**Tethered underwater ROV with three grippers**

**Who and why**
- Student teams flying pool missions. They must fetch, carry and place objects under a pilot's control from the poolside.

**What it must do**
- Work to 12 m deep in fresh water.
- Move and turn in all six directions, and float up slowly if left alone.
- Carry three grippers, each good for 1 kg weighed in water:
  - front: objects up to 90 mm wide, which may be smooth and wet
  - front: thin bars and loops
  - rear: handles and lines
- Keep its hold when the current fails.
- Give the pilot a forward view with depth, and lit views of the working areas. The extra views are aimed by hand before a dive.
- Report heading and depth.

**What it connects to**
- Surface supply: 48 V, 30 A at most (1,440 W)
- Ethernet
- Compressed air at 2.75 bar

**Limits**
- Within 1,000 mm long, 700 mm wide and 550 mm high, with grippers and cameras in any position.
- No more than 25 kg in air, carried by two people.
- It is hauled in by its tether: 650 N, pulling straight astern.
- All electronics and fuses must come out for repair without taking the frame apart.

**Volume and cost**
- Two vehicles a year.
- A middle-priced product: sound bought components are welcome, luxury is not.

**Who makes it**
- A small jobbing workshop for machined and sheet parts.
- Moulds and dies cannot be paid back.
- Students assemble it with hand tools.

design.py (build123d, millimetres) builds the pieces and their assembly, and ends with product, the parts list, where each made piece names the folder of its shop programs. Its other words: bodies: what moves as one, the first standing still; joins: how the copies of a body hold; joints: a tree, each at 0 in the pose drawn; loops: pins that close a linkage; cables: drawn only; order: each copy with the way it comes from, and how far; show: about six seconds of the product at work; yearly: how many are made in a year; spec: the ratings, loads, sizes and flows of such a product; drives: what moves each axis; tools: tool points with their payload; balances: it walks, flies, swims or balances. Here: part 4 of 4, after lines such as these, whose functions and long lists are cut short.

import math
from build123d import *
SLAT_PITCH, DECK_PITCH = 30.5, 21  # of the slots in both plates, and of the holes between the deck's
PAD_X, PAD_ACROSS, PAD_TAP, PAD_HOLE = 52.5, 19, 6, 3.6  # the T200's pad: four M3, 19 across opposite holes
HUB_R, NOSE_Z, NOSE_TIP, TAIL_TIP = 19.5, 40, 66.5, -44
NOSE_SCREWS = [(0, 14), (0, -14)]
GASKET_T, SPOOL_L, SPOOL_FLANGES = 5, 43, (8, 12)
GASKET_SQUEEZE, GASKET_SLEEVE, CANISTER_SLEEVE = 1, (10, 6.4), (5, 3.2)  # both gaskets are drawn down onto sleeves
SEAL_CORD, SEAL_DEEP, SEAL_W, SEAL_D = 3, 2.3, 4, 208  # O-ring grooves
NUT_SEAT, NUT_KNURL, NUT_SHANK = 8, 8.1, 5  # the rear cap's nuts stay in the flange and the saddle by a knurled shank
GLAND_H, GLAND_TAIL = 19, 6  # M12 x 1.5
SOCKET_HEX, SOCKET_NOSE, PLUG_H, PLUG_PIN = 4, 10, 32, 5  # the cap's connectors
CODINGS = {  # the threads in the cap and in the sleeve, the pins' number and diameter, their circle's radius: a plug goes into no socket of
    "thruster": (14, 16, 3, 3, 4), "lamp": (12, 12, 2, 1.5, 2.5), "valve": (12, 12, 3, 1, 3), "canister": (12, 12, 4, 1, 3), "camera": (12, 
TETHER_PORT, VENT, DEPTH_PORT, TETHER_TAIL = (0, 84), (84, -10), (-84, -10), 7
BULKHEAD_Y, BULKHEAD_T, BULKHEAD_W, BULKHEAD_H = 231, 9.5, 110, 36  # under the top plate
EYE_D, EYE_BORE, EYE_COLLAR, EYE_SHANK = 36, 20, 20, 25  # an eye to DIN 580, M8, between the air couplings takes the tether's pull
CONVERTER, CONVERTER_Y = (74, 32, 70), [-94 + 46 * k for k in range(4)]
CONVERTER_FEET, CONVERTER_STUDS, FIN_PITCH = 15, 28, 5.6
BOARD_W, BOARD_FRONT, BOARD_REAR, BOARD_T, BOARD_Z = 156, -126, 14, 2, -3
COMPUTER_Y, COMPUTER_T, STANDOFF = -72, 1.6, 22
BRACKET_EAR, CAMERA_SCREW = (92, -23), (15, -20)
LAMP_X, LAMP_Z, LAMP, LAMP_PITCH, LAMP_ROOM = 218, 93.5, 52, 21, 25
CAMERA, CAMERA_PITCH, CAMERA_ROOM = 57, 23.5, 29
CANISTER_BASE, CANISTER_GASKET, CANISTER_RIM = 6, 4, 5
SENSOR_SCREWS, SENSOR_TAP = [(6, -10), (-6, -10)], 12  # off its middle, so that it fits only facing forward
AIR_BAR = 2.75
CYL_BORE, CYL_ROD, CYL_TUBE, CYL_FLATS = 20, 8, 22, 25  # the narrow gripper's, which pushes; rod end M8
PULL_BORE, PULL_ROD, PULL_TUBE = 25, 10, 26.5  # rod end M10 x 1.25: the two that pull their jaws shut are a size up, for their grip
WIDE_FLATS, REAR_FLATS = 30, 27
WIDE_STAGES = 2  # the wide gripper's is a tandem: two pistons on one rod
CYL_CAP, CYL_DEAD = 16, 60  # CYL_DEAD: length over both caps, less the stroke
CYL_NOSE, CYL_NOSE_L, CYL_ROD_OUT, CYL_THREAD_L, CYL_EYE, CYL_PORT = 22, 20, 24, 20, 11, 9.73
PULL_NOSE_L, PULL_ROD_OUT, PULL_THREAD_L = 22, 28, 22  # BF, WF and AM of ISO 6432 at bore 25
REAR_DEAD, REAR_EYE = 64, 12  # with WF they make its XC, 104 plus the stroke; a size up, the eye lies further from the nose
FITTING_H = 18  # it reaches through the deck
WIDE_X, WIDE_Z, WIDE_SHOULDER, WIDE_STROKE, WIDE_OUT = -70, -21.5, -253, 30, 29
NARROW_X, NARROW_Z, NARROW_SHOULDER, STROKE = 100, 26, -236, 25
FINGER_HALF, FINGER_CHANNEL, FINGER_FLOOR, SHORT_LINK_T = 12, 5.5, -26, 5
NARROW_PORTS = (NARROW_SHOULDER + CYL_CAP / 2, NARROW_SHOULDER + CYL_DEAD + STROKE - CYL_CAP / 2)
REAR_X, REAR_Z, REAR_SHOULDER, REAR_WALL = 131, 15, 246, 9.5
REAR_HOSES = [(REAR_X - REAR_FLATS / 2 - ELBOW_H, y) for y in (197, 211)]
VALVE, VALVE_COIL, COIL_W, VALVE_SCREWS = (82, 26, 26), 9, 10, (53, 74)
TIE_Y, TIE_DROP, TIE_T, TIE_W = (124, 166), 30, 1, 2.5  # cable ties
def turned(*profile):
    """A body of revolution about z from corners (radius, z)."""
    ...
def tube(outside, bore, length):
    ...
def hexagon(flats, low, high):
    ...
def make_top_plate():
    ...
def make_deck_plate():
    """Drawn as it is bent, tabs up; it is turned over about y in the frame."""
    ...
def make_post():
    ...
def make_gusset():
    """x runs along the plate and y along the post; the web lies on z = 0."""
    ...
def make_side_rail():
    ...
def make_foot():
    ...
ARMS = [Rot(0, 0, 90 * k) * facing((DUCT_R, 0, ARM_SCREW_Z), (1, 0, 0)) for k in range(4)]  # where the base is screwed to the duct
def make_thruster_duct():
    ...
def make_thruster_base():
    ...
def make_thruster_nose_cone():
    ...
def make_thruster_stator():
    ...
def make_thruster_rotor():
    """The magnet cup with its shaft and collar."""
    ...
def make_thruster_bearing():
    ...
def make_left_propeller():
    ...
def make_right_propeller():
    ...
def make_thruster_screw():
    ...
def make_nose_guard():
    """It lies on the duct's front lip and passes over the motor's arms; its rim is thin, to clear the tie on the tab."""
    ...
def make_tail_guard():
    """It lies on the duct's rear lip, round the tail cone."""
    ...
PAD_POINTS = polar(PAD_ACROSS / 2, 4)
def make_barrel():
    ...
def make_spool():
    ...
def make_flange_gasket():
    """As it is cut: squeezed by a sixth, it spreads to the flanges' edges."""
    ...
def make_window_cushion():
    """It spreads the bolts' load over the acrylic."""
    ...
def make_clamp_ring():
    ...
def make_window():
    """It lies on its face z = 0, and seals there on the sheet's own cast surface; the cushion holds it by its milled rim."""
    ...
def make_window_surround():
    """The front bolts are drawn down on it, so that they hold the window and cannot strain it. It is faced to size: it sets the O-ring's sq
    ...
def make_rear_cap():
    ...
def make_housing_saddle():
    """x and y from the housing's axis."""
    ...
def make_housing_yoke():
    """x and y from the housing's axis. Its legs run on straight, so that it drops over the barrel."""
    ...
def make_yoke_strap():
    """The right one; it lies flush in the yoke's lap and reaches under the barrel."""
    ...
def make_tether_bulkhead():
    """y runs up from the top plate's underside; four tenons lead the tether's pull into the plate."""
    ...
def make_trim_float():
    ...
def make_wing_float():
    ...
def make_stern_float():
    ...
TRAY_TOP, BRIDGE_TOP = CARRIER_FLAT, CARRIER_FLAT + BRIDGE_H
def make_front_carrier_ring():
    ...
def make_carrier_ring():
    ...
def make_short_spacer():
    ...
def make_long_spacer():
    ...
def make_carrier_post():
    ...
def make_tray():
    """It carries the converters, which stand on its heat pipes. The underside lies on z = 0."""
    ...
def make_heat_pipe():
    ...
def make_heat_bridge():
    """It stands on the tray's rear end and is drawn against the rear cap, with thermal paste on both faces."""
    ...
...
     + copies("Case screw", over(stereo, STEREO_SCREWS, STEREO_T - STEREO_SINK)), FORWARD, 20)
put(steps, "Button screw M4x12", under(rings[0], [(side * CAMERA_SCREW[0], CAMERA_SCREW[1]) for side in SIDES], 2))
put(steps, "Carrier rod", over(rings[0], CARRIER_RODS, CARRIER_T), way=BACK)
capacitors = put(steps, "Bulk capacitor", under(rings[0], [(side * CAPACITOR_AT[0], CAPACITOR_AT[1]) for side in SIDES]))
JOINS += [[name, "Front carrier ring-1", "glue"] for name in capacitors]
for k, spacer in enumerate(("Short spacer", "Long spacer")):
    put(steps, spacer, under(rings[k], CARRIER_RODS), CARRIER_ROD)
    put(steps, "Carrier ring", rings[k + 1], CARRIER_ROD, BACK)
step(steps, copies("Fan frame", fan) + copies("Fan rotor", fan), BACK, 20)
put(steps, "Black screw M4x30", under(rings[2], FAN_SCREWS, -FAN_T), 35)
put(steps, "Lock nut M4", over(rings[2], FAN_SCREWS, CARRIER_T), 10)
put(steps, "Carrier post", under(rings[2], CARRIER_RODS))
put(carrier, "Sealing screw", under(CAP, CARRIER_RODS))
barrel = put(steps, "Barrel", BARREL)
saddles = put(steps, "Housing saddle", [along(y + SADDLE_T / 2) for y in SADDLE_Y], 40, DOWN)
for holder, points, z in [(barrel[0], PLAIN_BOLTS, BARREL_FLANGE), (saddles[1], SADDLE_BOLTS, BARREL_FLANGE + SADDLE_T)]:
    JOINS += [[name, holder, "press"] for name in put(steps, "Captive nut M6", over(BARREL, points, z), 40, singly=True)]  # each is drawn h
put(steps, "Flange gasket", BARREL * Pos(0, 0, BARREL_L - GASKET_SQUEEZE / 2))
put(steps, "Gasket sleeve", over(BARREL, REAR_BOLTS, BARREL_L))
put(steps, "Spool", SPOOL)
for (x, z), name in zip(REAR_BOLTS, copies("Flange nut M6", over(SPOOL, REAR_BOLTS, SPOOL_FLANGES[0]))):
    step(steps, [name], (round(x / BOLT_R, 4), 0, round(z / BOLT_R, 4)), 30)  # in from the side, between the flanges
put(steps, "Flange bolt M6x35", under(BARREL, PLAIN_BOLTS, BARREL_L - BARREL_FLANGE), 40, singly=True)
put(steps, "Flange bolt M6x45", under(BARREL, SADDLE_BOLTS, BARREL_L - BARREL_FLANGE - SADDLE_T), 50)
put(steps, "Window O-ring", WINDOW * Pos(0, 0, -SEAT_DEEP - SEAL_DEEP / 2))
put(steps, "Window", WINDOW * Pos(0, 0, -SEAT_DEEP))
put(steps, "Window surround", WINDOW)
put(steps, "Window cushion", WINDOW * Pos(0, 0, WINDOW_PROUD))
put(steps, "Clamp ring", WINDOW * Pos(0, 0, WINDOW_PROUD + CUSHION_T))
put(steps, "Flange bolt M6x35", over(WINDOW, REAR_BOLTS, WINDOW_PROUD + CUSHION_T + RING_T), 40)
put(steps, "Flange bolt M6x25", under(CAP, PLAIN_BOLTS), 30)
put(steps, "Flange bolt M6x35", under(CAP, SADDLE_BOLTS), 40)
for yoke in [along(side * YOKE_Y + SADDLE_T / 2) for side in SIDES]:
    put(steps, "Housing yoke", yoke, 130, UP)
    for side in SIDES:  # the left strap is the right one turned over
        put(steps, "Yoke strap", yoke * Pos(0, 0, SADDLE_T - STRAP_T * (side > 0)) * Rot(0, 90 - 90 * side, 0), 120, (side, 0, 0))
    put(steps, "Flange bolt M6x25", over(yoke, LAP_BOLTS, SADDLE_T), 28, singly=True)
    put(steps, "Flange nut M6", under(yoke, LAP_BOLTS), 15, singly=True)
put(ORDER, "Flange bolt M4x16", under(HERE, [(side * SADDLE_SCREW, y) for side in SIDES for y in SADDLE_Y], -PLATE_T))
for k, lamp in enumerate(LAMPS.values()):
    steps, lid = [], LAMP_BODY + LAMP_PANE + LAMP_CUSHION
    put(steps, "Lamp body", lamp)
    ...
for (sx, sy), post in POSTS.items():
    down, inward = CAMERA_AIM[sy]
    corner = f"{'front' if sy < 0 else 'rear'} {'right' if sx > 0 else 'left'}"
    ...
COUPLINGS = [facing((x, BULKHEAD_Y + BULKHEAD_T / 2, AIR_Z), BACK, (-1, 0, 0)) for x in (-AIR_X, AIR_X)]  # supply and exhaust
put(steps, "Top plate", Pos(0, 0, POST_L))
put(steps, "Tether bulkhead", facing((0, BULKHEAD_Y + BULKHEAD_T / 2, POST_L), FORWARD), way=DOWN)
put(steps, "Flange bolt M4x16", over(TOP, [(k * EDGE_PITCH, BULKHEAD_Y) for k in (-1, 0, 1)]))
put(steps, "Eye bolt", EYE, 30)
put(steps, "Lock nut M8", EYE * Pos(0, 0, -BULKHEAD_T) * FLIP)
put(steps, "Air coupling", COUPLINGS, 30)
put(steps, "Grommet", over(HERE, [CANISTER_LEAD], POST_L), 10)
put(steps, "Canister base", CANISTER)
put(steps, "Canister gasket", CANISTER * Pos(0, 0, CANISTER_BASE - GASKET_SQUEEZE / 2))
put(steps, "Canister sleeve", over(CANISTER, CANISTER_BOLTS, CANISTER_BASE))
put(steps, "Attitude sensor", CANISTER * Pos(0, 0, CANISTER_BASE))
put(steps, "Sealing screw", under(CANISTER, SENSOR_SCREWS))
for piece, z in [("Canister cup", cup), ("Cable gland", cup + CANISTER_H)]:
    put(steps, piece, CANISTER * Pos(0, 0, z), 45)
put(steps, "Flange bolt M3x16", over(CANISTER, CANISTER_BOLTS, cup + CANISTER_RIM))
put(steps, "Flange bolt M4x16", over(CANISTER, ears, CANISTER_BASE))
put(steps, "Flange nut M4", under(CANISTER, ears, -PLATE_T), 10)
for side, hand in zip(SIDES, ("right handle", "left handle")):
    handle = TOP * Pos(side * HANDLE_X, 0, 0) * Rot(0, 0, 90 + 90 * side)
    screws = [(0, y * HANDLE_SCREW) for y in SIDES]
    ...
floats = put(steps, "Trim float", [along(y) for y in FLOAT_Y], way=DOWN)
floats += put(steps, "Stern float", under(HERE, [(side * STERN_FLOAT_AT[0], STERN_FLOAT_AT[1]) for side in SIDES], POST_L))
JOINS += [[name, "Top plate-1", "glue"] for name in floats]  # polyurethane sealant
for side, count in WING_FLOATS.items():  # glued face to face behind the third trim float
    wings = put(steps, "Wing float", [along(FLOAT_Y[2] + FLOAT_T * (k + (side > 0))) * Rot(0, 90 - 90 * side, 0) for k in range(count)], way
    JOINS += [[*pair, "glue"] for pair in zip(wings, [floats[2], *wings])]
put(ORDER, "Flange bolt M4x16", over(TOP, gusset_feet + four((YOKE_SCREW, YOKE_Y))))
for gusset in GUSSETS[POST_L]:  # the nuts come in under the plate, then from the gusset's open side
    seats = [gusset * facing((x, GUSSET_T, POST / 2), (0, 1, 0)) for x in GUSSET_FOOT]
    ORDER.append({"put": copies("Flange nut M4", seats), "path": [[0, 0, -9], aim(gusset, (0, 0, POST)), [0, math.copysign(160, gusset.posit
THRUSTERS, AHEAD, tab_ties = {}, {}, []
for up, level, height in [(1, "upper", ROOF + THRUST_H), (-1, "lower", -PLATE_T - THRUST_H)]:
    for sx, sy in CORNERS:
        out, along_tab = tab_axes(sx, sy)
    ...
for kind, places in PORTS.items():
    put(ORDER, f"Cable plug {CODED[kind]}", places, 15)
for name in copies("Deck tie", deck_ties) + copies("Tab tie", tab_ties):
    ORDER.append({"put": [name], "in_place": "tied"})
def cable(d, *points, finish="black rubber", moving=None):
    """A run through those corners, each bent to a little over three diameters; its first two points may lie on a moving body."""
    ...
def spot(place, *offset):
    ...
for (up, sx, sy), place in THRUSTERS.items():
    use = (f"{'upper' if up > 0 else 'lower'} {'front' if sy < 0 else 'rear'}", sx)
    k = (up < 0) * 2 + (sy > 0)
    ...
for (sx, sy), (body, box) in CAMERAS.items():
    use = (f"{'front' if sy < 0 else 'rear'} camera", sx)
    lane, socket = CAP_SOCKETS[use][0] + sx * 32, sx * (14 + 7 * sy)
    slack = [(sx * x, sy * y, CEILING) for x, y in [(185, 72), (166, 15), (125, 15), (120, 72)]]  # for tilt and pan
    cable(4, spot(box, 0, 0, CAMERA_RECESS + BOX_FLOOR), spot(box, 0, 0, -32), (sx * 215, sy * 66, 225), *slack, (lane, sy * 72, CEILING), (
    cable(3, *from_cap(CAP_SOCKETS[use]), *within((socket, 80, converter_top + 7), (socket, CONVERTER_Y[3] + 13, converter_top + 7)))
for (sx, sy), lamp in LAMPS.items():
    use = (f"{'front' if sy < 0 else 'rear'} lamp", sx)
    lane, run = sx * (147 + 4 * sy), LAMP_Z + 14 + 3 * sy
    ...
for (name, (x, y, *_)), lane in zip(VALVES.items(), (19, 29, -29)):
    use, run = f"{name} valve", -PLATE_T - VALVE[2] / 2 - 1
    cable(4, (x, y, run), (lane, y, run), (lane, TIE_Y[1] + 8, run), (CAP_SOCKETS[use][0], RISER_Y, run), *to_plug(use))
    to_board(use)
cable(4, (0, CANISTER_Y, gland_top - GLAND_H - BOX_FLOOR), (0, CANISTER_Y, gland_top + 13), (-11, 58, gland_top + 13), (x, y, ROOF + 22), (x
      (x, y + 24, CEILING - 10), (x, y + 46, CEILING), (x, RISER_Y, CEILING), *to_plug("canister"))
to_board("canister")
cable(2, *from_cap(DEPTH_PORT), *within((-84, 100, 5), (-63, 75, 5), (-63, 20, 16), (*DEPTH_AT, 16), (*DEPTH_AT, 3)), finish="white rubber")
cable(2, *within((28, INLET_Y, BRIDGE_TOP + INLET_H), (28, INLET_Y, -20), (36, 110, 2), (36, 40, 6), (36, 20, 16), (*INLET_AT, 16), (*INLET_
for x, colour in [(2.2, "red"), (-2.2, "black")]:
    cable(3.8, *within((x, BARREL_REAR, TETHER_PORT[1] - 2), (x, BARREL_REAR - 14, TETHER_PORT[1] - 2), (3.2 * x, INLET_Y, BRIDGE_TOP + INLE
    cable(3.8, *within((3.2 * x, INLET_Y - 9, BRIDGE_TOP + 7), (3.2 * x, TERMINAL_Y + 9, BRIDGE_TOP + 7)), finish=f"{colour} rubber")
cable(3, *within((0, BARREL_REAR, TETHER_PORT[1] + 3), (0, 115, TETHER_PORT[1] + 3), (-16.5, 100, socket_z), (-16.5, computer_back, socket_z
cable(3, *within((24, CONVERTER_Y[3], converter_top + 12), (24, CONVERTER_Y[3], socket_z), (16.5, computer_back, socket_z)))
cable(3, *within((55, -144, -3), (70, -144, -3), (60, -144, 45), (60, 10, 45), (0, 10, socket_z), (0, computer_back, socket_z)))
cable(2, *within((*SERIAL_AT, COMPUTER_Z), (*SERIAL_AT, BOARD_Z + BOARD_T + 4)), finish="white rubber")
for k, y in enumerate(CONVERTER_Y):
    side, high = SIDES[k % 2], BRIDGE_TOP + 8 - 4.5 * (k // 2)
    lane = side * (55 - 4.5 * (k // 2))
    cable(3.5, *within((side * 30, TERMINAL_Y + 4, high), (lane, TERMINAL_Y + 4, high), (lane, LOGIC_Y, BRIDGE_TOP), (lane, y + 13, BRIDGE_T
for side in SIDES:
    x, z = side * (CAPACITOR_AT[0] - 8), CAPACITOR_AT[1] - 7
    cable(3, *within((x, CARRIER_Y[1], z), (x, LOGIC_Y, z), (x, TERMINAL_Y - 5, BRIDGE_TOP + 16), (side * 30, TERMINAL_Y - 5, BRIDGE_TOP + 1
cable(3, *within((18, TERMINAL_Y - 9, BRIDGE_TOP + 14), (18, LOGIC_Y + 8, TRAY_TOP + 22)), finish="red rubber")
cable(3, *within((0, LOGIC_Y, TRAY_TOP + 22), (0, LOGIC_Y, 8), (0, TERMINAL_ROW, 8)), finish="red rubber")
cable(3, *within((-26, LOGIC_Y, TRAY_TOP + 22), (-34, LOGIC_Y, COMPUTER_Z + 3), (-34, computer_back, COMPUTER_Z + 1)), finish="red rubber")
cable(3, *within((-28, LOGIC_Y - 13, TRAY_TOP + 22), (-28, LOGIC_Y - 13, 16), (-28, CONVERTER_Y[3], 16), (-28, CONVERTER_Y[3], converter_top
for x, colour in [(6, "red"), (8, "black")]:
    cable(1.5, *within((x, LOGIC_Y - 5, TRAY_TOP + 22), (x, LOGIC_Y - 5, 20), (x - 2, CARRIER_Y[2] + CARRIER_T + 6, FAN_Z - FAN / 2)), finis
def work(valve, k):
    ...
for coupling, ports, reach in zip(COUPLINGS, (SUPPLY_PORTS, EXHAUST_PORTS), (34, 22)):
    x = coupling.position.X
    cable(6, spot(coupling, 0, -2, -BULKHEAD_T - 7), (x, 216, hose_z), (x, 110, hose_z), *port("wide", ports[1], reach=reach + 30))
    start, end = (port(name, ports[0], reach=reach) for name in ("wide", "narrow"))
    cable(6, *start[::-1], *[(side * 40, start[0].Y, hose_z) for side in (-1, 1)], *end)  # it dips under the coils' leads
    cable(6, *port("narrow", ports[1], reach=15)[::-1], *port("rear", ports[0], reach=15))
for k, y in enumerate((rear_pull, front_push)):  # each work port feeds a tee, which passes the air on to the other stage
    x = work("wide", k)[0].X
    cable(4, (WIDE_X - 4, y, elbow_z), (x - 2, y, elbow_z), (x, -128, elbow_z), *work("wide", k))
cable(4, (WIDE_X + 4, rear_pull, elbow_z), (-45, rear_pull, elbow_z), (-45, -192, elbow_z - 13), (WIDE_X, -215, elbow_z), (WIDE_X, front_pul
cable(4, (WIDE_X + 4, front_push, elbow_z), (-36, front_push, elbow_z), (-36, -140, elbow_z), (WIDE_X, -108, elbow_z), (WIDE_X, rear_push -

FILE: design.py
for k, (y, z) in enumerate(zip(NARROW_PORTS, (FINGER_FLOOR + 2.2, -19))):
    cable(4, (NARROW_X, y, NARROW_Z - CYL_FLATS / 2 - FITTING_H), (NARROW_X, y, z), *([] if k else [(NARROW_X, -150, z)]), (NARROW_X + (6 if k else -6), -125, z - 1), *work("narrow", k))
for k, (start, z, (x, y)) in enumerate(zip((169, 234), (-20, -27), REAR_HOSES)):
    cable(4, (x, start, REAR_Z), (x, y, REAR_Z), (x, y, z), (x + 3 + 6 * k, 112, z), *work("rear", k))


def placed(piece, shape):
    return [place * shape for place in PLACES[piece]]


if __name__ == "__main__":
    assembly = Compound(children=[
        *placed("Top plate", make_top_plate()),  # Top plate
        *placed("Deck plate", make_deck_plate()),  # Deck plate
        *placed("Post", make_post()),  # Post
        *placed("Gusset", make_gusset()),  # Gusset
        *placed("Side rail", make_side_rail()),  # Side rail
        *placed("Foot", make_foot()),  # Foot
        *placed("Barrel", make_barrel()),  # Barrel
        *placed("Spool", make_spool()),  # Spool
        *placed("Flange gasket", make_flange_gasket()),  # Flange gasket
        *placed("Window", make_window()),  # Window
        *placed("Window surround", make_window_surround()),  # Window surround
        *placed("Window cushion", make_window_cushion()),  # Window cushion
        *placed("Clamp ring", make_clamp_ring()),  # Clamp ring
        *placed("Rear cap", make_rear_cap()),  # Rear cap
        *placed("Housing saddle", make_housing_saddle()),  # Housing saddle
        *placed("Housing yoke", make_housing_yoke()),  # Housing yoke
        *placed("Yoke strap", make_yoke_strap()),  # Yoke strap
        *placed("Tether bulkhead", make_tether_bulkhead()),  # Tether bulkhead
        *placed("Trim float", make_trim_float()),  # Trim float
        *placed("Wing float", make_wing_float()),  # Wing float
        *placed("Stern float", make_stern_float()),  # Stern float
        *placed("Front carrier ring", make_front_carrier_ring()),  # Front carrier ring
        *placed("Carrier ring", make_carrier_ring()),  # Carrier ring
        *placed("Short spacer", make_short_spacer()),  # Short spacer
        *placed("Long spacer", make_long_spacer()),  # Long spacer
        *placed("Carrier post", make_carrier_post()),  # Carrier post
        *placed("Tray", make_tray()),  # Tray
        *placed("Heat bridge", make_heat_bridge()),  # Heat bridge
        *placed("Control board", make_control_board()),  # Control board
        *placed("Camera bracket", make_camera_bracket()),  # Camera bracket
        *placed("Lamp body", make_lamp_body()),  # Lamp body
        *placed("Lamp window", make_lamp_window()),  # Lamp window
        *placed("Lamp cushion", make_lamp_cushion()),  # Lamp cushion
        *placed("Lamp lid", make_lamp_lid()),  # Lamp lid
        *placed("Camera body", make_camera_body()),  # Camera body
        *placed("Camera window", make_camera_window()),  # Camera window
        *placed("Camera lid", make_camera_lid()),  # Camera lid
        *placed("Camera hanger", make_camera_hanger()),  # Camera hanger
        *placed("Pan nut", make_pan_nut()),  # Pan nut
        *placed("Tilt mount", make_tilt_mount()),  # Tilt mount
        *placed("Tilt pilot", make_tilt_pilot()),  # Tilt pilot
        *placed("Canister base", make_canister_base()),  # Canister base
        *placed("Canister gasket", make_canister_gasket()),  # Canister gasket
        *placed("Canister cup", make_canister_cup()),  # Canister cup
        *placed("Handle base", make_handle_base()),  # Handle base
        *placed("Handle cover", make_handle_cover()),  # Handle cover
        *placed("Handle loop", make_handle_loop()),  # Handle loop
        *placed("Cylinder clamp", make_cylinder_clamp()),  # Cylinder clamp
        *placed("Wide gripper base", make_wide_gripper_base()),  # Wide gripper base
        *placed("Wide rod block", make_wide_rod_block()),  # Wide rod block
        *placed("Drive link", make_drive_link()),  # Drive link
        *placed("Outer link", make_outer_link()),  # Outer link
        *placed("Inner link", make_inner_link()),  # Inner link
        *placed("Wide jaw plate", make_wide_jaw_plate()),  # Wide jaw plate
        *placed("Wide jaw sole", make_wide_jaw_sole()),  # Wide jaw sole
        *placed("Wide jaw filler", make_wide_jaw_filler()),  # Wide jaw filler
        *placed("Wide jaw pad", make_wide_jaw_pad()),  # Wide jaw pad
        *placed("Cylinder cradle", make_cylinder_cradle()),  # Cylinder cradle
        *placed("Right fixed finger", make_right_fixed_finger()),  # Right fixed finger
        *placed("Left fixed finger", make_left_fixed_finger()),  # Left fixed finger
        *placed("Finger mount", make_finger_mount()),  # Finger mount
        *placed("Hook finger", make_hook_finger()),  # Hook finger
        *placed("Short link", make_short_link()),  # Short link
        *placed("Narrow rod block", make_narrow_rod_block()),  # Narrow rod block
        *placed("Rear gripper base", make_rear_gripper_base()),  # Rear gripper base
        *placed("Line guard", make_line_guard()),  # Line guard
        *placed("Rear rod block", make_rear_rod_block()),  # Rear rod block
        *placed("Rear drive link", make_rear_drive_link()),  # Rear drive link

        *placed("Rear jaw plate", make_rear_jaw_plate()),  # Rear jaw plate
        *placed("Rear jaw filler", make_rear_jaw_filler()),  # Rear jaw filler
        *placed("Rear jaw pad", make_rear_jaw_pad()),  # Rear jaw pad
        *placed("Nose guard", make_nose_guard()),  # Nose guard
        *placed("Tail guard", make_tail_guard()),  # Tail guard
        *placed("Link sleeve", pivot_sleeve("Link sleeve")),  # Link sleeve
        *placed("Wide jaw sleeve", pivot_sleeve("Wide jaw sleeve")),  # Wide jaw sleeve
        *placed("Rear jaw sleeve", pivot_sleeve("Rear jaw sleeve")),  # Rear jaw sleeve
        *placed("Rear base sleeve", pivot_sleeve("Rear base sleeve")),  # Rear base sleeve
        *placed("Hook sleeve", pivot_sleeve("Hook sleeve")),  # Hook sleeve
        *placed("Short link sleeve", pivot_sleeve("Short link sleeve")),  # Short link sleeve
        *placed("Thruster duct", make_thruster_duct()),  # Thruster duct
        *placed("Thruster base", make_thruster_base()),  # Thruster base
        *placed("Thruster nose cone", make_thruster_nose_cone()),  # Thruster nose cone
        *placed("Thruster stator", make_thruster_stator()),  # Thruster stator
        *placed("Thruster rotor", make_thruster_rotor()),  # Thruster rotor
        *placed("Thruster bearing", make_thruster_bearing()),  # Thruster bearing
        *placed("Right propeller", make_right_propeller()),  # Right propeller
        *placed("Left propeller", make_left_propeller()),  # Left propeller
        *placed("Thruster screw", make_thruster_screw()),  # Thruster screw
        *placed("Nose screw", cap_screw(3, 14)),  # Nose screw
        *placed("Wide cylinder", make_wide_cylinder()),  # Wide cylinder
        *placed("Narrow cylinder", make_narrow_cylinder()),  # Narrow cylinder
        *placed("Rear cylinder", make_rear_cylinder()),  # Rear cylinder
        *placed("Long piston rod", make_long_piston_rod()),  # Long piston rod
        *placed("Piston rod", make_piston_rod()),  # Piston rod
        *placed("Rear piston rod", make_rear_piston_rod()),  # Rear piston rod
        *placed("Nose nut", make_nose_nut()),  # Nose nut
        *placed("Rod nut M10", hexagon(17, 0, 5) - Cylinder(PULL_ROD / 2, 20)),  # Rod nut M10
        *placed("Air fitting", make_air_fitting()),  # Air fitting
        *placed("Air elbow", make_air_elbow()),  # Air elbow
        *placed("Air tee", make_air_tee()),  # Air tee
        *placed("Solenoid valve", make_valve()),  # Solenoid valve
        *placed("Valve coil", make_valve_coil()),  # Valve coil
        *placed("Flow control", make_flow_control()),  # Flow control
        *placed("Blanking plug", make_blanking_plug()),  # Blanking plug
        *placed("Air coupling", make_air_coupling()),  # Air coupling
        *placed("Tether connector", make_tether_connector()),  # Tether connector
        *placed("Eye bolt", make_eye_bolt()),  # Eye bolt
        *placed("Cable gland", gland(12, 14, GLAND_H, 6)),  # Cable gland
        *placed("Cap socket 30 A", cap_socket("thruster")),  # Cap socket 30 A
        *placed("Cap socket 2 pins", cap_socket("lamp")),  # Cap socket 2 pins
        *placed("Cap socket 3 pins", cap_socket("valve")),  # Cap socket 3 pins
        *placed("Cap socket 4 pins", cap_socket("canister")),  # Cap socket 4 pins
        *placed("Cap socket 5 pins", cap_socket("camera")),  # Cap socket 5 pins
        *placed("Cable plug 30 A", cable_plug("thruster")),  # Cable plug 30 A
        *placed("Cable plug 2 pins", cable_plug("lamp")),  # Cable plug 2 pins
        *placed("Cable plug 3 pins", cable_plug("valve")),  # Cable plug 3 pins
        *placed("Cable plug 4 pins", cable_plug("canister")),  # Cable plug 4 pins
        *placed("Cable plug 5 pins", cable_plug("camera")),  # Cable plug 5 pins
        *placed("Depth sensor", make_depth_sensor()),  # Depth sensor
        *placed("Grommet", make_grommet()),  # Grommet
        *placed("Edge strip", make_edge_strip()),  # Edge strip
        *placed("Deck tie", cable_tie(SLAT_PITCH - TIE_T, TIE_DROP)),  # Deck tie
        *placed("Tab tie", cable_tie(23, 12)),  # Tab tie
        *placed("Vent plug", gland(12, 14, 12, 0)),  # Vent plug
        *placed("Power converter", make_converter()),  # Power converter
        *placed("Logic converter", make_logic_converter()),  # Logic converter
        *placed("Terminal block", make_terminal_block()),  # Terminal block
        *placed("Inlet module", make_inlet_module()),  # Inlet module
        *placed("Heat pipe", make_heat_pipe()),  # Heat pipe
        *placed("Speed controller", make_speed_controller()),  # Speed controller
        *placed("Branch fuse", make_branch_fuse()),  # Branch fuse
        *placed("Bulk capacitor", make_capacitor()),  # Bulk capacitor
        *placed("USB hub", make_usb_hub()),  # USB hub
        *placed("Fan frame", make_fan_frame()),  # Fan frame
        *placed("Fan rotor", make_fan_rotor()),  # Fan rotor
        *placed("Varistor", make_varistor()),  # Varistor
        *placed("Computer", make_computer()),  # Computer
        *placed("Stereo camera", make_stereo_camera()),  # Stereo camera
        *placed("Camera glass", make_camera_glass()),  # Camera glass
        *placed("Case screw", make_case_screw()),  # Case screw
        *placed("Camera module", make_camera_module()),  # Camera module
        *placed("Lamp module", make_lamp_module()),  # Lamp module
        *placed("Lamp cut-out", make_lamp_cut_out()),  # Lamp cut-out
        *placed("Lamp pad", make_lamp_pad()),  # Lamp pad
        *placed("Attitude sensor", make_attitude_sensor()),  # Attitude sensor
        *placed("Standoff", make_standoff()),  # Standoff
        *placed("Board spacer", tube(6, 3.2, BOARD_Z - TRAY_TOP - CONVERTER[2])),  # Board spacer
        *placed("Eye spacer", tube(15, 8.2, REAR_Z - 8)),  # Eye spacer
        *placed("Gasket sleeve", tube(*GASKET_SLEEVE, GASKET_T)),  # Gasket sleeve
        *placed("Canister sleeve", tube(*CANISTER_SLEEVE, CANISTER_GASKET)),  # Canister sleeve
        *placed("Cap O-ring", o_ring(SEAL_D + 1, SEAL_CORD)),  # Cap O-ring
        *placed("Window O-ring", o_ring(SEAL_D + 1, SEAL_CORD)),  # Window O-ring
        *placed("Lamp O-ring", box_seal(LAMP_ROOM)),  # Lamp O-ring
        *placed("Camera O-ring", box_seal(CAMERA_ROOM)),  # Camera O-ring
        *placed("Slot nut", make_slot_nut()),  # Slot nut
        *placed("Sealing screw", button_screw(4, 16)),  # Sealing screw
        *placed("Flange bolt M3x16", flange_bolt(3, 16)),  # Flange bolt M3x16
        *placed("Flange bolt M4x10", flange_bolt(4, 10)),  # Flange bolt M4x10
        *placed("Flange bolt M4x16", flange_bolt(4, 16)),  # Flange bolt M4x16
        *placed("Flange bolt M4x25", flange_bolt(4, 25)),  # Flange bolt M4x25
        *placed("Flange bolt M4x30", flange_bolt(4, 30)),  # Flange bolt M4x30
        *placed("Flange bolt M4x35", flange_bolt(4, 35)),  # Flange bolt M4x35
        *placed("Flange bolt M4x60", flange_bolt(4, 60)),  # Flange bolt M4x60
        *placed("Flange bolt M6x25", flange_bolt(6, 25)),  # Flange bolt M6x25
        *placed("Flange bolt M6x35", flange_bolt(6, 35)),  # Flange bolt M6x35
        *placed("Flange bolt M6x45", flange_bolt(6, 45)),  # Flange bolt M6x45
        *placed("Flange nut M4", flange_nut(4)),  # Flange nut M4
        *placed("Flange nut M6", flange_lock_nut(6)),  # Flange nut M6
        *placed("Captive nut M6", make_captive_nut()),  # Captive nut M6
        *placed("Hex bolt M4x40", hex_bolt(4, 40)),  # Hex bolt M4x40
        *placed("Hex bolt M4x50", hex_bolt(4, 50)),  # Hex bolt M4x50
        *placed("Hex bolt M4x60", hex_bolt(4, 60)),  # Hex bolt M4x60
        *placed("Cap screw M4x40", cap_screw(4, 40)),  # Cap screw M4x40
        *placed("Cap screw M3x30", cap_screw(3, 30)),  # Cap screw M3x30
        *placed("Cap screw M2.5x6", cap_screw(2.5, 6)),  # Cap screw M2.5x6
        *placed("Black screw M4x20", cap_screw(4, 20)),  # Black screw M4x20
        *placed("Black screw M4x30", cap_screw(4, 30)),  # Black screw M4x30
        *placed("Black screw M4x35", cap_screw(4, 35)),  # Black screw M4x35
        *placed("Black screw M4x50", cap_screw(4, 50)),  # Black screw M4x50
        *placed("Black screw M4x55", cap_screw(4, 55)),  # Black screw M4x55
        *placed("Black screw M5x35", cap_screw(5, 35)),  # Black screw M5x35
        *placed("Black button screw M4x40", button_screw(4, 40)),  # Black button screw M4x40
        *placed("Black button screw M4x60", button_screw(4, 60)),  # Black button screw M4x60
        *placed("Button screw M3x8", button_screw(3, 8)),  # Button screw M3x8
        *placed("Button screw M3x10", button_screw(3, 10)),  # Button screw M3x10
        *placed("Button screw M3x16", button_screw(3, 16)),  # Button screw M3x16
        *placed("Button screw M4x12", button_screw(4, 12)),  # Button screw M4x12
        *placed("Button screw M5x16", button_screw(5, 16)),  # Button screw M5x16
        *placed("Button screw M8x50", button_screw(8, 50)),  # Button screw M8x50
        *placed("Bright screw M8x40", button_screw(8, 40)),  # Bright screw M8x40
        *placed("Countersunk screw M3x12", countersunk_screw(3, 12)),  # Countersunk screw M3x12
        *placed("Countersunk screw M3x30", countersunk_screw(3, 30)),  # Countersunk screw M3x30
        *placed("Insert M6", turned((3, -10), (3.5, -10), (3.5, 0), (3, 0))),  # Insert M6
        *placed("Guard stud", stud(6, 30)),  # Guard stud
        *placed("Set screw", stud(5, 16) - hexagon(2.5, -3, 0)),  # Set screw
        *placed("Thin nut M6", hexagon(HEX[6][0], 0, 3.2) - Cylinder(3, 10)),  # Thin nut M6
        *placed("Carrier rod", stud(4, 200)),  # Carrier rod
        *placed("Washer M4", tube(9, 4.3, 0.8)),  # Washer M4
        *placed("Black nut M8", nut(8)),  # Black nut M8
        *placed("Lock nut M3", lock_nut(3)),  # Lock nut M3
        *placed("Lock nut M4", lock_nut(4)),  # Lock nut M4
        *placed("Lock nut M5", lock_nut(5)),  # Lock nut M5
        *placed("Lock nut M8", lock_nut(8)),  # Lock nut M8
        *placed("Dowel pin", make_dowel_pin()),  # Dowel pin
        *placed("Spring pin", make_spring_pin()),  # Spring pin
    ])

GREEN, BLACK_METAL, DARK_STEEL = "#2c6e28 paint", "#262626 anodised aluminium", "#303030 stainless steel"
WHITE, BLACK, GLOSS, BLUE, RUBBER = "#ececec plastic", "#2e2e2e plastic", "#101010 plastic", "#2a76a8 plastic", "black rubber"
SHEET, BAR, ACETAL, EPDM, STAINLESS = "aluminium 5052-H32", "aluminium 6061-T6", "acetal (POM)", "rubber EPDM", "stainless steel 316"
THRUSTER = "underwater thruster T200, flooded brushless motor 12 V 17 A, sensorless, 36 N"
CYLINDER = f"round air cylinder {CYL_BORE} x {STROKE}, stainless, 188 N at 6 bar"
REAR_CYLINDER = f"round air cylinder {PULL_BORE} x {STROKE}, stainless, 295 N at 6 bar"
LONG_CYLINDER = f"round tandem air cylinder {PULL_BORE} x {WIDE_STROKE}, two pistons on one rod, four ports, stainless, 540 N at 6 bar"
VALVE_UNIT = "potted pneumatic solenoid valve 5/3, closed centre, two coils of 12 V 3 W, manual overrides, push-in ports, supply and joined exhausts led through, IP68"
FAN_UNIT = "axial fan 50 x 50 x 15, 12 V, 21 m3/h"
STEREO = "stereo depth camera, USB, 5 V 5 W"


def thread(d, start, end, male=False, pitch=None):
    return {"male": male, "d": d, "pitch": pitch or PITCH[d], "from": list(start), "to": list(end)}


def foot_threads(y):
    return [thread(3, (x, y, 0), (x, y, 8)) for x in (CONVERTER_FEET, -CONVERTER_FEET)]


def port_threads(stroke, angle, flats=CYL_FLATS, stages=1, dead=CYL_DEAD):
    return [thread(CYL_PORT, p.position, spot(p, 0, 0, -5.5), pitch=0.907) for p in cylinder_ports(stroke, angle, flats, stages, dead)]


PORT_THREAD = thread(12, (0, 0, 0), (0, 0, -GLAND_TAIL), True, 1.5)
NOSE_THREAD = thread(CYL_NOSE, (0, 0, 0), (0, 0, PULL_NOSE_L), True, 1.5)  # the narrow cylinder hangs on its eye and leaves its nose bare
PULL_THREAD = thread(PULL_ROD, (0, 0, PULL_ROD_OUT), (0, 0, PULL_ROD_OUT + PULL_THREAD_L), True, 1.25)
FITTING_THREAD = thread(CYL_PORT, (0, 0, 0), (0, 0, -5), True, 0.907)


def made(name, material, finish):
    return name, {"folder": name.lower().replace(" ", "_"), "material": material, "finish": finish}


def bought(name, what, material, finish, grams, threads=None):
    return name, {"bought": what, "material": material, "finish": finish, "grams": grams, **({"threads": threads} if threads else {})}


def standard(name, what, finish="stainless steel"):
    return name, {"bought": what, "finish": finish, "material": "rubber NBR" if finish == RUBBER else STAINLESS}


def flanged(name, d, length):
    grams = round(0.0062 * d * d * (length + 3 * d), 1)
    return bought(name, f"hex flange bolt M{d} x {length}, stainless A4, with a locking patch", STAINLESS, "chrome", grams, [thread(d, (0, 0, 0), (0, 0, -length), True)])


def coded_pair(kind):
    """The socket and the plug of that kind of lead."""
    port_thread, sleeve, count, pin, _ = CODINGS[kind]
    rating, nose = f"keyed, {count} pins of {30 if pin >= 3 else 4} A, IP68", (0, 0, SOCKET_HEX + SOCKET_NOSE)
    return [bought(f"Cap socket {CODED[kind]}", f"underwater bulkhead socket M{port_thread} x 1.5 with O-ring, nose M{sleeve} x 1, potted, {rating}", "aluminium", BLACK_METAL, sleeve - 5,
                   [{**PORT_THREAD, "d": port_thread}, thread(sleeve, (0, 0, SOCKET_HEX), nose, True, 1)]),
            bought(f"Cable plug {CODED[kind]}", f"underwater cable plug with a locking sleeve M{sleeve} x 1, {rating}", ACETAL, BLACK, sleeve - 6,
                   [thread(sleeve, (0, 0, SOCKET_HEX + 1), nose, pitch=1)])]


def propellers(degrees):
    return {name: degrees * way for name, way in AHEAD.items()}


product = {
    "name": "Tethered underwater ROV with eight thrusters and three grippers",
    "yearly": 2,
    "pieces": dict([
        made("Top plate", SHEET, GREEN),
        made("Deck plate", SHEET, GREEN),
        made("Post", "aluminium 6063-T6", BLACK_METAL),
        made("Gusset", BAR, BLACK_METAL),
        made("Side rail", "HDPE", WHITE),
        made("Foot", "ABS", WHITE),
        made("Barrel", "ABS", WHITE),
        made("Spool", "ABS", WHITE),
        made("Flange gasket", EPDM, RUBBER),  # 40 Shore A, fitted with silicone grease
        made("Window", "acrylic", "clear"),
        made("Window surround", "acrylic", "clear"),
        made("Window cushion", "HDPE", GLOSS),
        made("Clamp ring", "ABS", WHITE),
        made("Rear cap", BAR, BLACK_METAL),
        made("Housing saddle", "ABS", WHITE),
        made("Housing yoke", "HDPE", WHITE),
        made("Yoke strap", "HDPE", WHITE),
        made("Tether bulkhead", BAR, "#ececec paint"),
        made("Trim float", "foam", WHITE),  # rigid closed-cell PVC foam of 80 kg/m3 that bears 1.2 MPa
        made("Wing float", "foam", WHITE),  # the same foam
        made("Stern float", "foam", WHITE),  # the same foam
        made("Front carrier ring", "ABS", WHITE),
        made("Carrier ring", "ABS", WHITE),
        made("Short spacer", BAR, "aluminium"),
        made("Long spacer", BAR, "aluminium"),
        made("Carrier post", BAR, "aluminium"),
        made("Tray", BAR, "aluminium"),
        made("Heat bridge", BAR, "aluminium"),
        made("Control board", "FR4", "black"),
        made("Camera bracket", "PA12", BLACK),
        made("Lamp body", "ABS", WHITE),
        made("Lamp window", "acrylic", "clear"),
        made("Lamp cushion", "HDPE", GLOSS),
        made("Lamp lid", "ABS", WHITE),
        made("Camera body", "ABS", WHITE),
        made("Camera window", "acrylic", "#505050 clear"),
        made("Camera lid", "ABS", WHITE),
        made("Camera hanger", "ABS", WHITE),
        made("Pan nut", STAINLESS, "stainless steel"),
        made("Tilt mount", SHEET, "#101010 anodised aluminium"),
        made("Tilt pilot", "PA12", BLACK),
        made("Canister base", "ABS", WHITE),
        made("Canister gasket", EPDM, RUBBER),
        made("Canister cup", "ABS", WHITE),
        made("Handle base", "PA12", BLACK),
        made("Handle cover", "PA12", BLACK),
        made("Handle loop", "PA12", BLACK),
        made("Cylinder clamp", BAR, BLACK_METAL),
        made("Wide gripper base", BAR, BLACK_METAL),
        made("Wide rod block", BAR, BLACK_METAL),
        made("Drive link", ACETAL, BLACK),
        made("Outer link", ACETAL, BLACK),
        made("Inner link", ACETAL, BLACK),
        made("Wide jaw plate", ACETAL, BLACK),
        made("Wide jaw sole", ACETAL, BLACK),
        made("Wide jaw filler", ACETAL, BLACK),
        made("Wide jaw pad", EPDM, RUBBER),
        made("Cylinder cradle", "PA12", BLACK),
        made("Right fixed finger", ACETAL, BLACK),
        made("Left fixed finger", ACETAL, BLACK),
        made("Finger mount", ACETAL, BLACK),
        made("Hook finger", ACETAL, BLACK),
        made("Short link", ACETAL, BLACK),
        made("Narrow rod block", BAR, BLACK_METAL),
        made("Rear gripper base", "PA12", "#a8aaa8 plastic"),
        made("Line guard", SHEET, "#c9bfb2 aluminium"),
        made("Rear rod block", BAR, BLACK_METAL),
        made("Rear drive link", ACETAL, BLACK),
        made("Rear jaw plate", ACETAL, BLACK),
        made("Rear jaw filler", ACETAL, BLACK),
        made("Rear jaw pad", EPDM, RUBBER),
        made("Nose guard", "PA12", BLACK),
        made("Tail guard", "PA12", BLACK),
        *[made(name, STAINLESS, "stainless steel") for name in SLEEVES],
        bought("Thruster duct", THRUSTER, "PC", GLOSS, 122, [thread(3, (-PAD_X, y, z), (PAD_TAP - PAD_X, y, z)) for y, z in PAD_POINTS]),  # these are brass inserts
        bought("Thruster base", THRUSTER, "PC", GLOSS, 27, [thread(3, spot(arm, 0, 0, -3.2), spot(arm, 0, 0, -8.2)) for arm in ARMS] + [thread(3, (*p, NOSE_Z), (*p, NOSE_Z - 9)) for p in NOSE_SCREWS]),
        bought("Thruster nose cone", THRUSTER, "PC", GLOSS, 20),
        bought("Thruster stator", THRUSTER, "copper", "#2f5d3a plastic", 72),
        bought("Thruster rotor", THRUSTER, STAINLESS, "stainless steel", 82),
        bought("Thruster bearing", THRUSTER, ACETAL, WHITE, 0.3),
        bought("Right propeller", THRUSTER, "PC", BLUE, 14),
        bought("Left propeller", THRUSTER, "PC", BLUE, 14),
        bought("Thruster screw", "low head socket screw M3 x 6, stainless A4", STAINLESS, "chrome", 0.5, [thread(3, (0, 0, 0), (0, 0, -6), True)]),
        standard("Nose screw", "ISO4762 M3x14", "chrome"),
        bought("Wide cylinder", LONG_CYLINDER, STAINLESS, "chrome", 320, [NOSE_THREAD, *port_threads(WIDE_STROKE, -90, WIDE_FLATS, WIDE_STAGES)]),
        bought("Narrow cylinder", CYLINDER, STAINLESS, "chrome", 148, port_threads(STROKE, -90)),
        bought("Rear cylinder", REAR_CYLINDER, STAINLESS, "chrome", 180, [NOSE_THREAD, *port_threads(STROKE, 0, REAR_FLATS, dead=REAR_DEAD)]),
        bought("Long piston rod", LONG_CYLINDER, STAINLESS, "chrome", 160, [PULL_THREAD]),
        bought("Rear piston rod", REAR_CYLINDER, STAINLESS, "chrome", 82, [PULL_THREAD]),
        bought("Piston rod", CYLINDER, STAINLESS, "chrome", 55, [thread(8, (0, 0, CYL_ROD_OUT), (0, 0, CYL_ROD_OUT + CYL_THREAD_L), True)]),
        bought("Nose nut", "thin nut M22 x 1.5 for a cylinder's nose, stainless A4", STAINLESS, "stainless steel", 12, [thread(CYL_NOSE, (0, 0, 0), (0, 0, 6), pitch=1.5)]),
        bought("Rod nut M10", "thin nut M10 x 1.25 for a piston rod, stainless A4", STAINLESS, "stainless steel", 7, [thread(PULL_ROD, (0, 0, 0), (0, 0, 5), pitch=1.25)]),
        bought("Air fitting", "long push-in connector G1/8 for 4 mm tube, 18 high, 10 bar", "brass", "nickel", 11, [FITTING_THREAD]),
        bought("Air elbow", "low push-in elbow G1/8, 4 mm tube, swivelling, 10 bar", "brass", BLACK, 11, [FITTING_THREAD]),
        bought("Air tee", "low push-in branch tee G1/8, two 4 mm tubes, swivelling, 10 bar", "brass", BLACK, 13, [FITTING_THREAD]),
        bought("Solenoid valve", VALVE_UNIT, "aluminium", BLACK, 85, [thread(3, spot(face, x, 0, 0), spot(face, x, 0, -7)) for face in (HERE, VALVE_OVER) for x in VALVE_SCREWS]),
        bought("Valve coil", VALVE_UNIT, "PA6", "#1c4fa0 plastic", 24),
        bought("Flow control", "one-way flow control, meter-out, with a 4 mm plug-in stem and a push-in port, locking needle, 10 bar", "PBT-GF30", BLACK, 5),
        bought("Blanking plug", "blanking plug for a 6 mm push-in port, 10 bar", "PP", BLACK, 0.5),
        bought("Air coupling", "bulkhead air coupling M12 x 1.5 with push-in elbow, 6 mm tube, 10 bar", "brass", "nickel", 30, [thread(12, (0, 0, 0), (0, 0, -BULKHEAD_T), True, 1.5)]),
        bought("Tether connector", "underwater bulkhead connector M20 x 1.5 with O-ring, potted, keyed, 2 x 30 A and 4 data pins", STAINLESS, BLACK, 90, [thread(20, (0, 0, 0), (0, 0, -TETHER_TAIL), True, 1.5)]),
        bought("Eye bolt", "eye bolt M8 x 25, eye to DIN 580, 140 kg, stainless A4", STAINLESS, "stainless steel", 52, [thread(8, (0, 0, 0), (0, 0, -EYE_SHANK), True)]),
        bought("Cable gland", "brass cable gland M12 x 1.5 with O-ring, cable 3 to 6.5 mm, IP68", "brass", "chrome", 15, [PORT_THREAD]),
        *[piece for kind in CODINGS for piece in coded_pair(kind)],
        bought("Depth sensor", "pressure sensor 30 bar in a bulkhead plug M12 x 1.5 with O-ring, I2C, 5 V", "aluminium", BLACK_METAL, 8, [PORT_THREAD]),
        bought("Grommet", "rubber grommet for an 8 mm hole, 8 x 4.6, 4 mm panel", EPDM, RUBBER, 0.4),
        bought("Edge strip", "edge protection strip, U section for 4 mm sheet, 250 long", EPDM, RUBBER, 6),
        bought("Deck tie", "nylon cable tie, 160 long and 2.5 wide, 80 N, closed through two holes", "PA6", BLACK, 0.5),
        bought("Tab tie", "nylon cable tie, 100 long and 2.5 wide, 80 N, closed round an edge", "PA6", BLACK, 0.3),
        bought("Vent plug", "vent and vacuum test plug M12 x 1.5 with O-ring", "aluminium", "#c0281e paint", 6, [PORT_THREAD]),
        bought("Power converter", "DC-DC converter 48 V to 12 V, synchronous, 40 A, 480 W, 95 %, finned case, with current limit and thermal cut-out", "aluminium", "#8c8c8c paint", 290, foot_threads(4) + [thread(3, (x, 4, CONVERTER[2]), (x, 4, CONVERTER[2] - 8)) for x in (CONVERTER_STUDS, -CONVERTER_STUDS)]),
        bought("Logic converter", "DC-DC converter 48 V to 12 V 4 A and 5 V 5 A, each with its own current limit", "aluminium", "aluminium", 90, foot_threads(0)),
        bought("Terminal block", "distribution terminal block, 2 poles, 40 A, with six 58 V blade fuses, 4 x 15 A, 10 A and 3 A", "PA6", BLACK, 45, foot_threads(0)),
        bought("Inlet module", "hot-swap module 48 V 40 A (LM5066): soft start, measures current, voltage and temperature, I2C", "aluminium", "aluminium", 35, foot_threads(0)),
        bought("Heat pipe", "sintered copper heat pipe 8 x 250, flattened to 4, 50 W", "copper", "copper", 35),
        bought("Speed controller", "reversible brushless speed controller, 7 to 26 V, 30 A, sensorless, with settable limits for phase and supply current", "PVC", "#1c4fa0 plastic", 20),
        bought("Branch fuse", "fuse holder 30 A with leads of 2.5 mm2 and a low-profile mini blade fuse, 25 A 32 V", "PA6", BLACK, 3),
        bought("Bulk capacitor", "electrolytic capacitor 4700 uF 63 V, 30 x 40", "aluminium", "#4a5866 plastic", 38),
        bought("USB hub", "self-powered USB hub, 4 ports of 0.5 A, with a 5 V supply socket and no back-feed to its host", "ABS", BLACK, 20),
        bought("Fan frame", FAN_UNIT, "PBT-GF30", BLACK, 18.6),
        bought("Fan rotor", FAN_UNIT, "PBT-GF30", BLACK, 12.8),
        bought("Varistor", "disc varistor 14D220K", "ceramic", BLUE, 2),
        bought("Computer", "single-board computer 100 x 80 with heat sink, 5 V 10 W", "FR4", "#1c1c1c plastic", 140),
        bought("Stereo camera", STEREO, "aluminium", BLACK, 110, [thread(4, (x, CAMERA_SCREW[1], 0), (x, CAMERA_SCREW[1], 8)) for x in (CAMERA_SCREW[0], -CAMERA_SCREW[0])]),
        bought("Camera glass", STEREO, "glass", "#9a9a9a plastic", 5),
        bought("Case screw", STEREO, STAINLESS, "chrome", 0.12),
        bought("Camera module", "USB camera module 1080p in a 28 mm holder, 5 V 1 W", "ABS", "#8c8a88 plastic", 12),
        bought("Lamp module", "LED lamp module 12 V 6 W with lens, dimmable", "aluminium", "aluminium", 12),
        bought("Lamp cut-out", "bimetal thermal cut-out TB02, normally closed, opens at 60 deg C and resets itself, 2 A, with two leads", "PBT-GF30", WHITE, 0.5),
        bought("Lamp pad", "thermal gap pad 23 x 23 x 1, 6 W/m K", "silicone", "#8c8c8c rubber", 1.5),
        bought("Attitude sensor", "potted compass and inertial sensor with two M4 inserts, I2C, 5 V", "ABS", BLACK, 30, [thread(4, (*p, 0), (*p, SENSOR_TAP)) for p in SENSOR_SCREWS]),
        bought("Standoff", "hexagon standoff M2.5 x 22, brass", "brass", "brass", 3, [thread(2.5, (0, 0, 0), (0, 0, STANDOFF))]),
        bought("Board spacer", "spacer sleeve 3.2 x 6 x 8, nylon", "PA6", WHITE, 0.2),
        bought("Eye spacer", "spacer sleeve 8.2 x 15 x 7, stainless", STAINLESS, "stainless steel", 7),
        bought("Gasket sleeve", "spacer sleeve 6.4 x 10 x 5, stainless", STAINLESS, "stainless steel", 1.8),
        bought("Canister sleeve", "spacer sleeve 3.2 x 5 x 4, stainless", STAINLESS, "stainless steel", 0.4),
        standard("Cap O-ring", "ORING 209x3", RUBBER),
        standard("Window O-ring", "ORING 209x3", RUBBER),
        bought("Lamp O-ring", "O-ring 34 x 2, NBR 70", "rubber NBR", RUBBER, 0.4),
        bought("Camera O-ring", "O-ring 39 x 2, NBR 70", "rubber NBR", RUBBER, 0.5),
        bought("Slot nut", "T-slot nut with a sprung ball for profile 20, slot 6, M4, stainless A2", STAINLESS, "stainless steel", 2.4, [thread(4, (0, 0, 1.3), (0, 0, -3.1))]),
        bought("Sealing screw", "sealing screw M4 x 16 with an O-ring under its head, stainless A4", STAINLESS, "stainless steel", 2, [thread(4, (0, 0, 0), (0, 0, -16), True)]),
        flanged("Flange bolt M3x16", 3, 16),
        flanged("Flange bolt M4x10", 4, 10),
        flanged("Flange bolt M4x16", 4, 16),
        flanged("Flange bolt M4x25", 4, 25),
        flanged("Flange bolt M4x30", 4, 30),
        flanged("Flange bolt M4x35", 4, 35),
        flanged("Flange bolt M4x60", 4, 60),
        flanged("Flange bolt M6x25", 6, 25),
        flanged("Flange bolt M6x35", 6, 35),
        flanged("Flange bolt M6x45", 6, 45),
        bought("Flange nut M4", "serrated flange lock nut M4, stainless A4", STAINLESS, "chrome", 1.4, [thread(4, (0, 0, 0), (0, 0, 4.6))]),
        bought("Flange nut M6", "flange lock nut M6 with nylon insert, DIN 6926, stainless A4", STAINLESS, "chrome", 3.8, [thread(6, (0, 0, 0), (0, 0, 6))]),
        bought("Captive nut M6", "press-in hexagon flange nut M6 with a knurled shank for an 8 mm hole in plastics, stainless A4", STAINLESS, "chrome", 4.2, [thread(6, (0, 0, -NUT_SHANK), (0, 0, 6))]),
        # Screws and bolts that end in a tapped hole are bought with a locking patch too: liquid thread lock would crack ABS, PC and acrylic
        standard("Hex bolt M4x40", "ISO4017 M4x40", "chrome"),
        standard("Hex bolt M4x50", "ISO4017 M4x50", "chrome"),
        standard("Hex bolt M4x60", "ISO4017 M4x60", "chrome"),
        standard("Cap screw M4x40", "ISO4762 M4x40"),
        standard("Cap screw M3x30", "ISO4762 M3x30"),
        standard("Cap screw M2.5x6", "ISO4762 M2.5x6"),
        standard("Black screw M4x20", "ISO4762 M4x20", DARK_STEEL),
        standard("Black screw M4x30", "ISO4762 M4x30", DARK_STEEL),
        standard("Black screw M4x35", "ISO4762 M4x35", DARK_STEEL),
        standard("Black screw M4x50", "ISO4762 M4x50", DARK_STEEL),
        standard("Black screw M4x55", "ISO4762 M4x55", DARK_STEEL),
        standard("Black screw M5x35", "ISO4762 M5x35", DARK_STEEL),
        standard("Black button screw M4x40", "ISO7380 M4x40", DARK_STEEL),
        bought("Black button screw M4x60", "button head socket screw M4 x 60, stainless A4, blackened", STAINLESS, DARK_STEEL, 5.2, [thread(4, (0, 0, 0), (0, 0, -60), True)]),
        standard("Button screw M3x8", "ISO7380 M3x8", DARK_STEEL),
        standard("Button screw M3x10", "ISO7380 M3x10"),
        standard("Button screw M3x16", "ISO7380 M3x16"),
        standard("Button screw M4x12", "ISO7380 M4x12"),
        standard("Button screw M5x16", "ISO7380 M5x16"),
        standard("Button screw M8x50", "ISO7380 M8x50", DARK_STEEL),
        standard("Bright screw M8x40", "ISO7380 M8x40", "chrome"),
        standard("Countersunk screw M3x12", "ISO10642 M3x12"),
        standard("Countersunk screw M3x30", "ISO10642 M3x30"),
        ("Insert M6", {"bought": "INSERT M6x10", "finish": "brass"}),
        standard("Guard stud", "ROD M6x30"),
        standard("Set screw", "ISO4026 M5x16"),
        standard("Thin nut M6", "ISO4035 M6"),
        standard("Carrier rod", "ROD M4x200"),
        standard("Washer M4", "ISO7089 M4", "chrome"),
        standard("Black nut M8", "ISO4032 M8", DARK_STEEL),
        standard("Lock nut M3", "ISO10511 M3"),
        standard("Lock nut M4", "ISO10511 M4"),
        standard("Lock nut M5", "ISO7040 M5"),
        standard("Lock nut M8", "ISO7040 M8"),
        standard("Dowel pin", "ISO2338 4x8"),
        bought("Spring pin", "slotted spring pin ISO 8752 4 x 30, heavy duty, stainless", "stainless steel 304", DARK_STEEL, 1.8),
    ]),

    "bodies": BODIES,
    "joins": JOINS,
    "joints": JOINTS,
    "loops": LOOPS,
    "drives": DRIVES,
    # Nearly shut, where they are weakest, a wide jaw presses with 22 N, a rear jaw's pad with 23 N and the hook's tip with 25 N.
    # On wet rubber (friction 0.4), with 15 % lost in seals and pivots, either pair of jaws holds 15 N.
    "tools": TOOLS,  # 1 kg in water
    "balances": True,  # it swims
    "cables": CABLES,
    "order": ORDER,
    "show": [
        {"move": propellers(1080), "seconds": 1.5, "steady": True},
        {"move": {"wide rod": WIDE_OUT, **propellers(1440)}, "seconds": 1},
        {"move": {"narrow rod": STROKE, "rear rod": STROKE, **propellers(1800)}, "seconds": 1},
        {"move": propellers(720), "seconds": 1.5, "steady": True},
        {"move": {"wide rod": 0, "narrow rod": 0, "rear rod": 0, **propellers(0)}, "seconds": 1},
    ],
    # Mass and depth are estimates. With its leads it is a few hundred grams lighter than the water it displaces.
    "spec": {"grams": 22000, "volts": 48, "watts": 1440, "ip": 68, "depth_m": 12, "use": "underwater, fresh water",
             "loads": [{"on": "Eye bolt-1", "newtons": 650, "way": list(BACK)}],  # hauled in by its tether, with a jerk of three times its weight
             # The air goes on from the couplings through the hoses under "cables" and the bought valves
             "flows": [{"of": "air", "bar": AIR_BAR, "bore": 3, "in": world(coupling, 0, 0, 18), "out": world(coupling, 0, -4.5, -BULKHEAD_T - 7)} for coupling in COUPLINGS]},
}
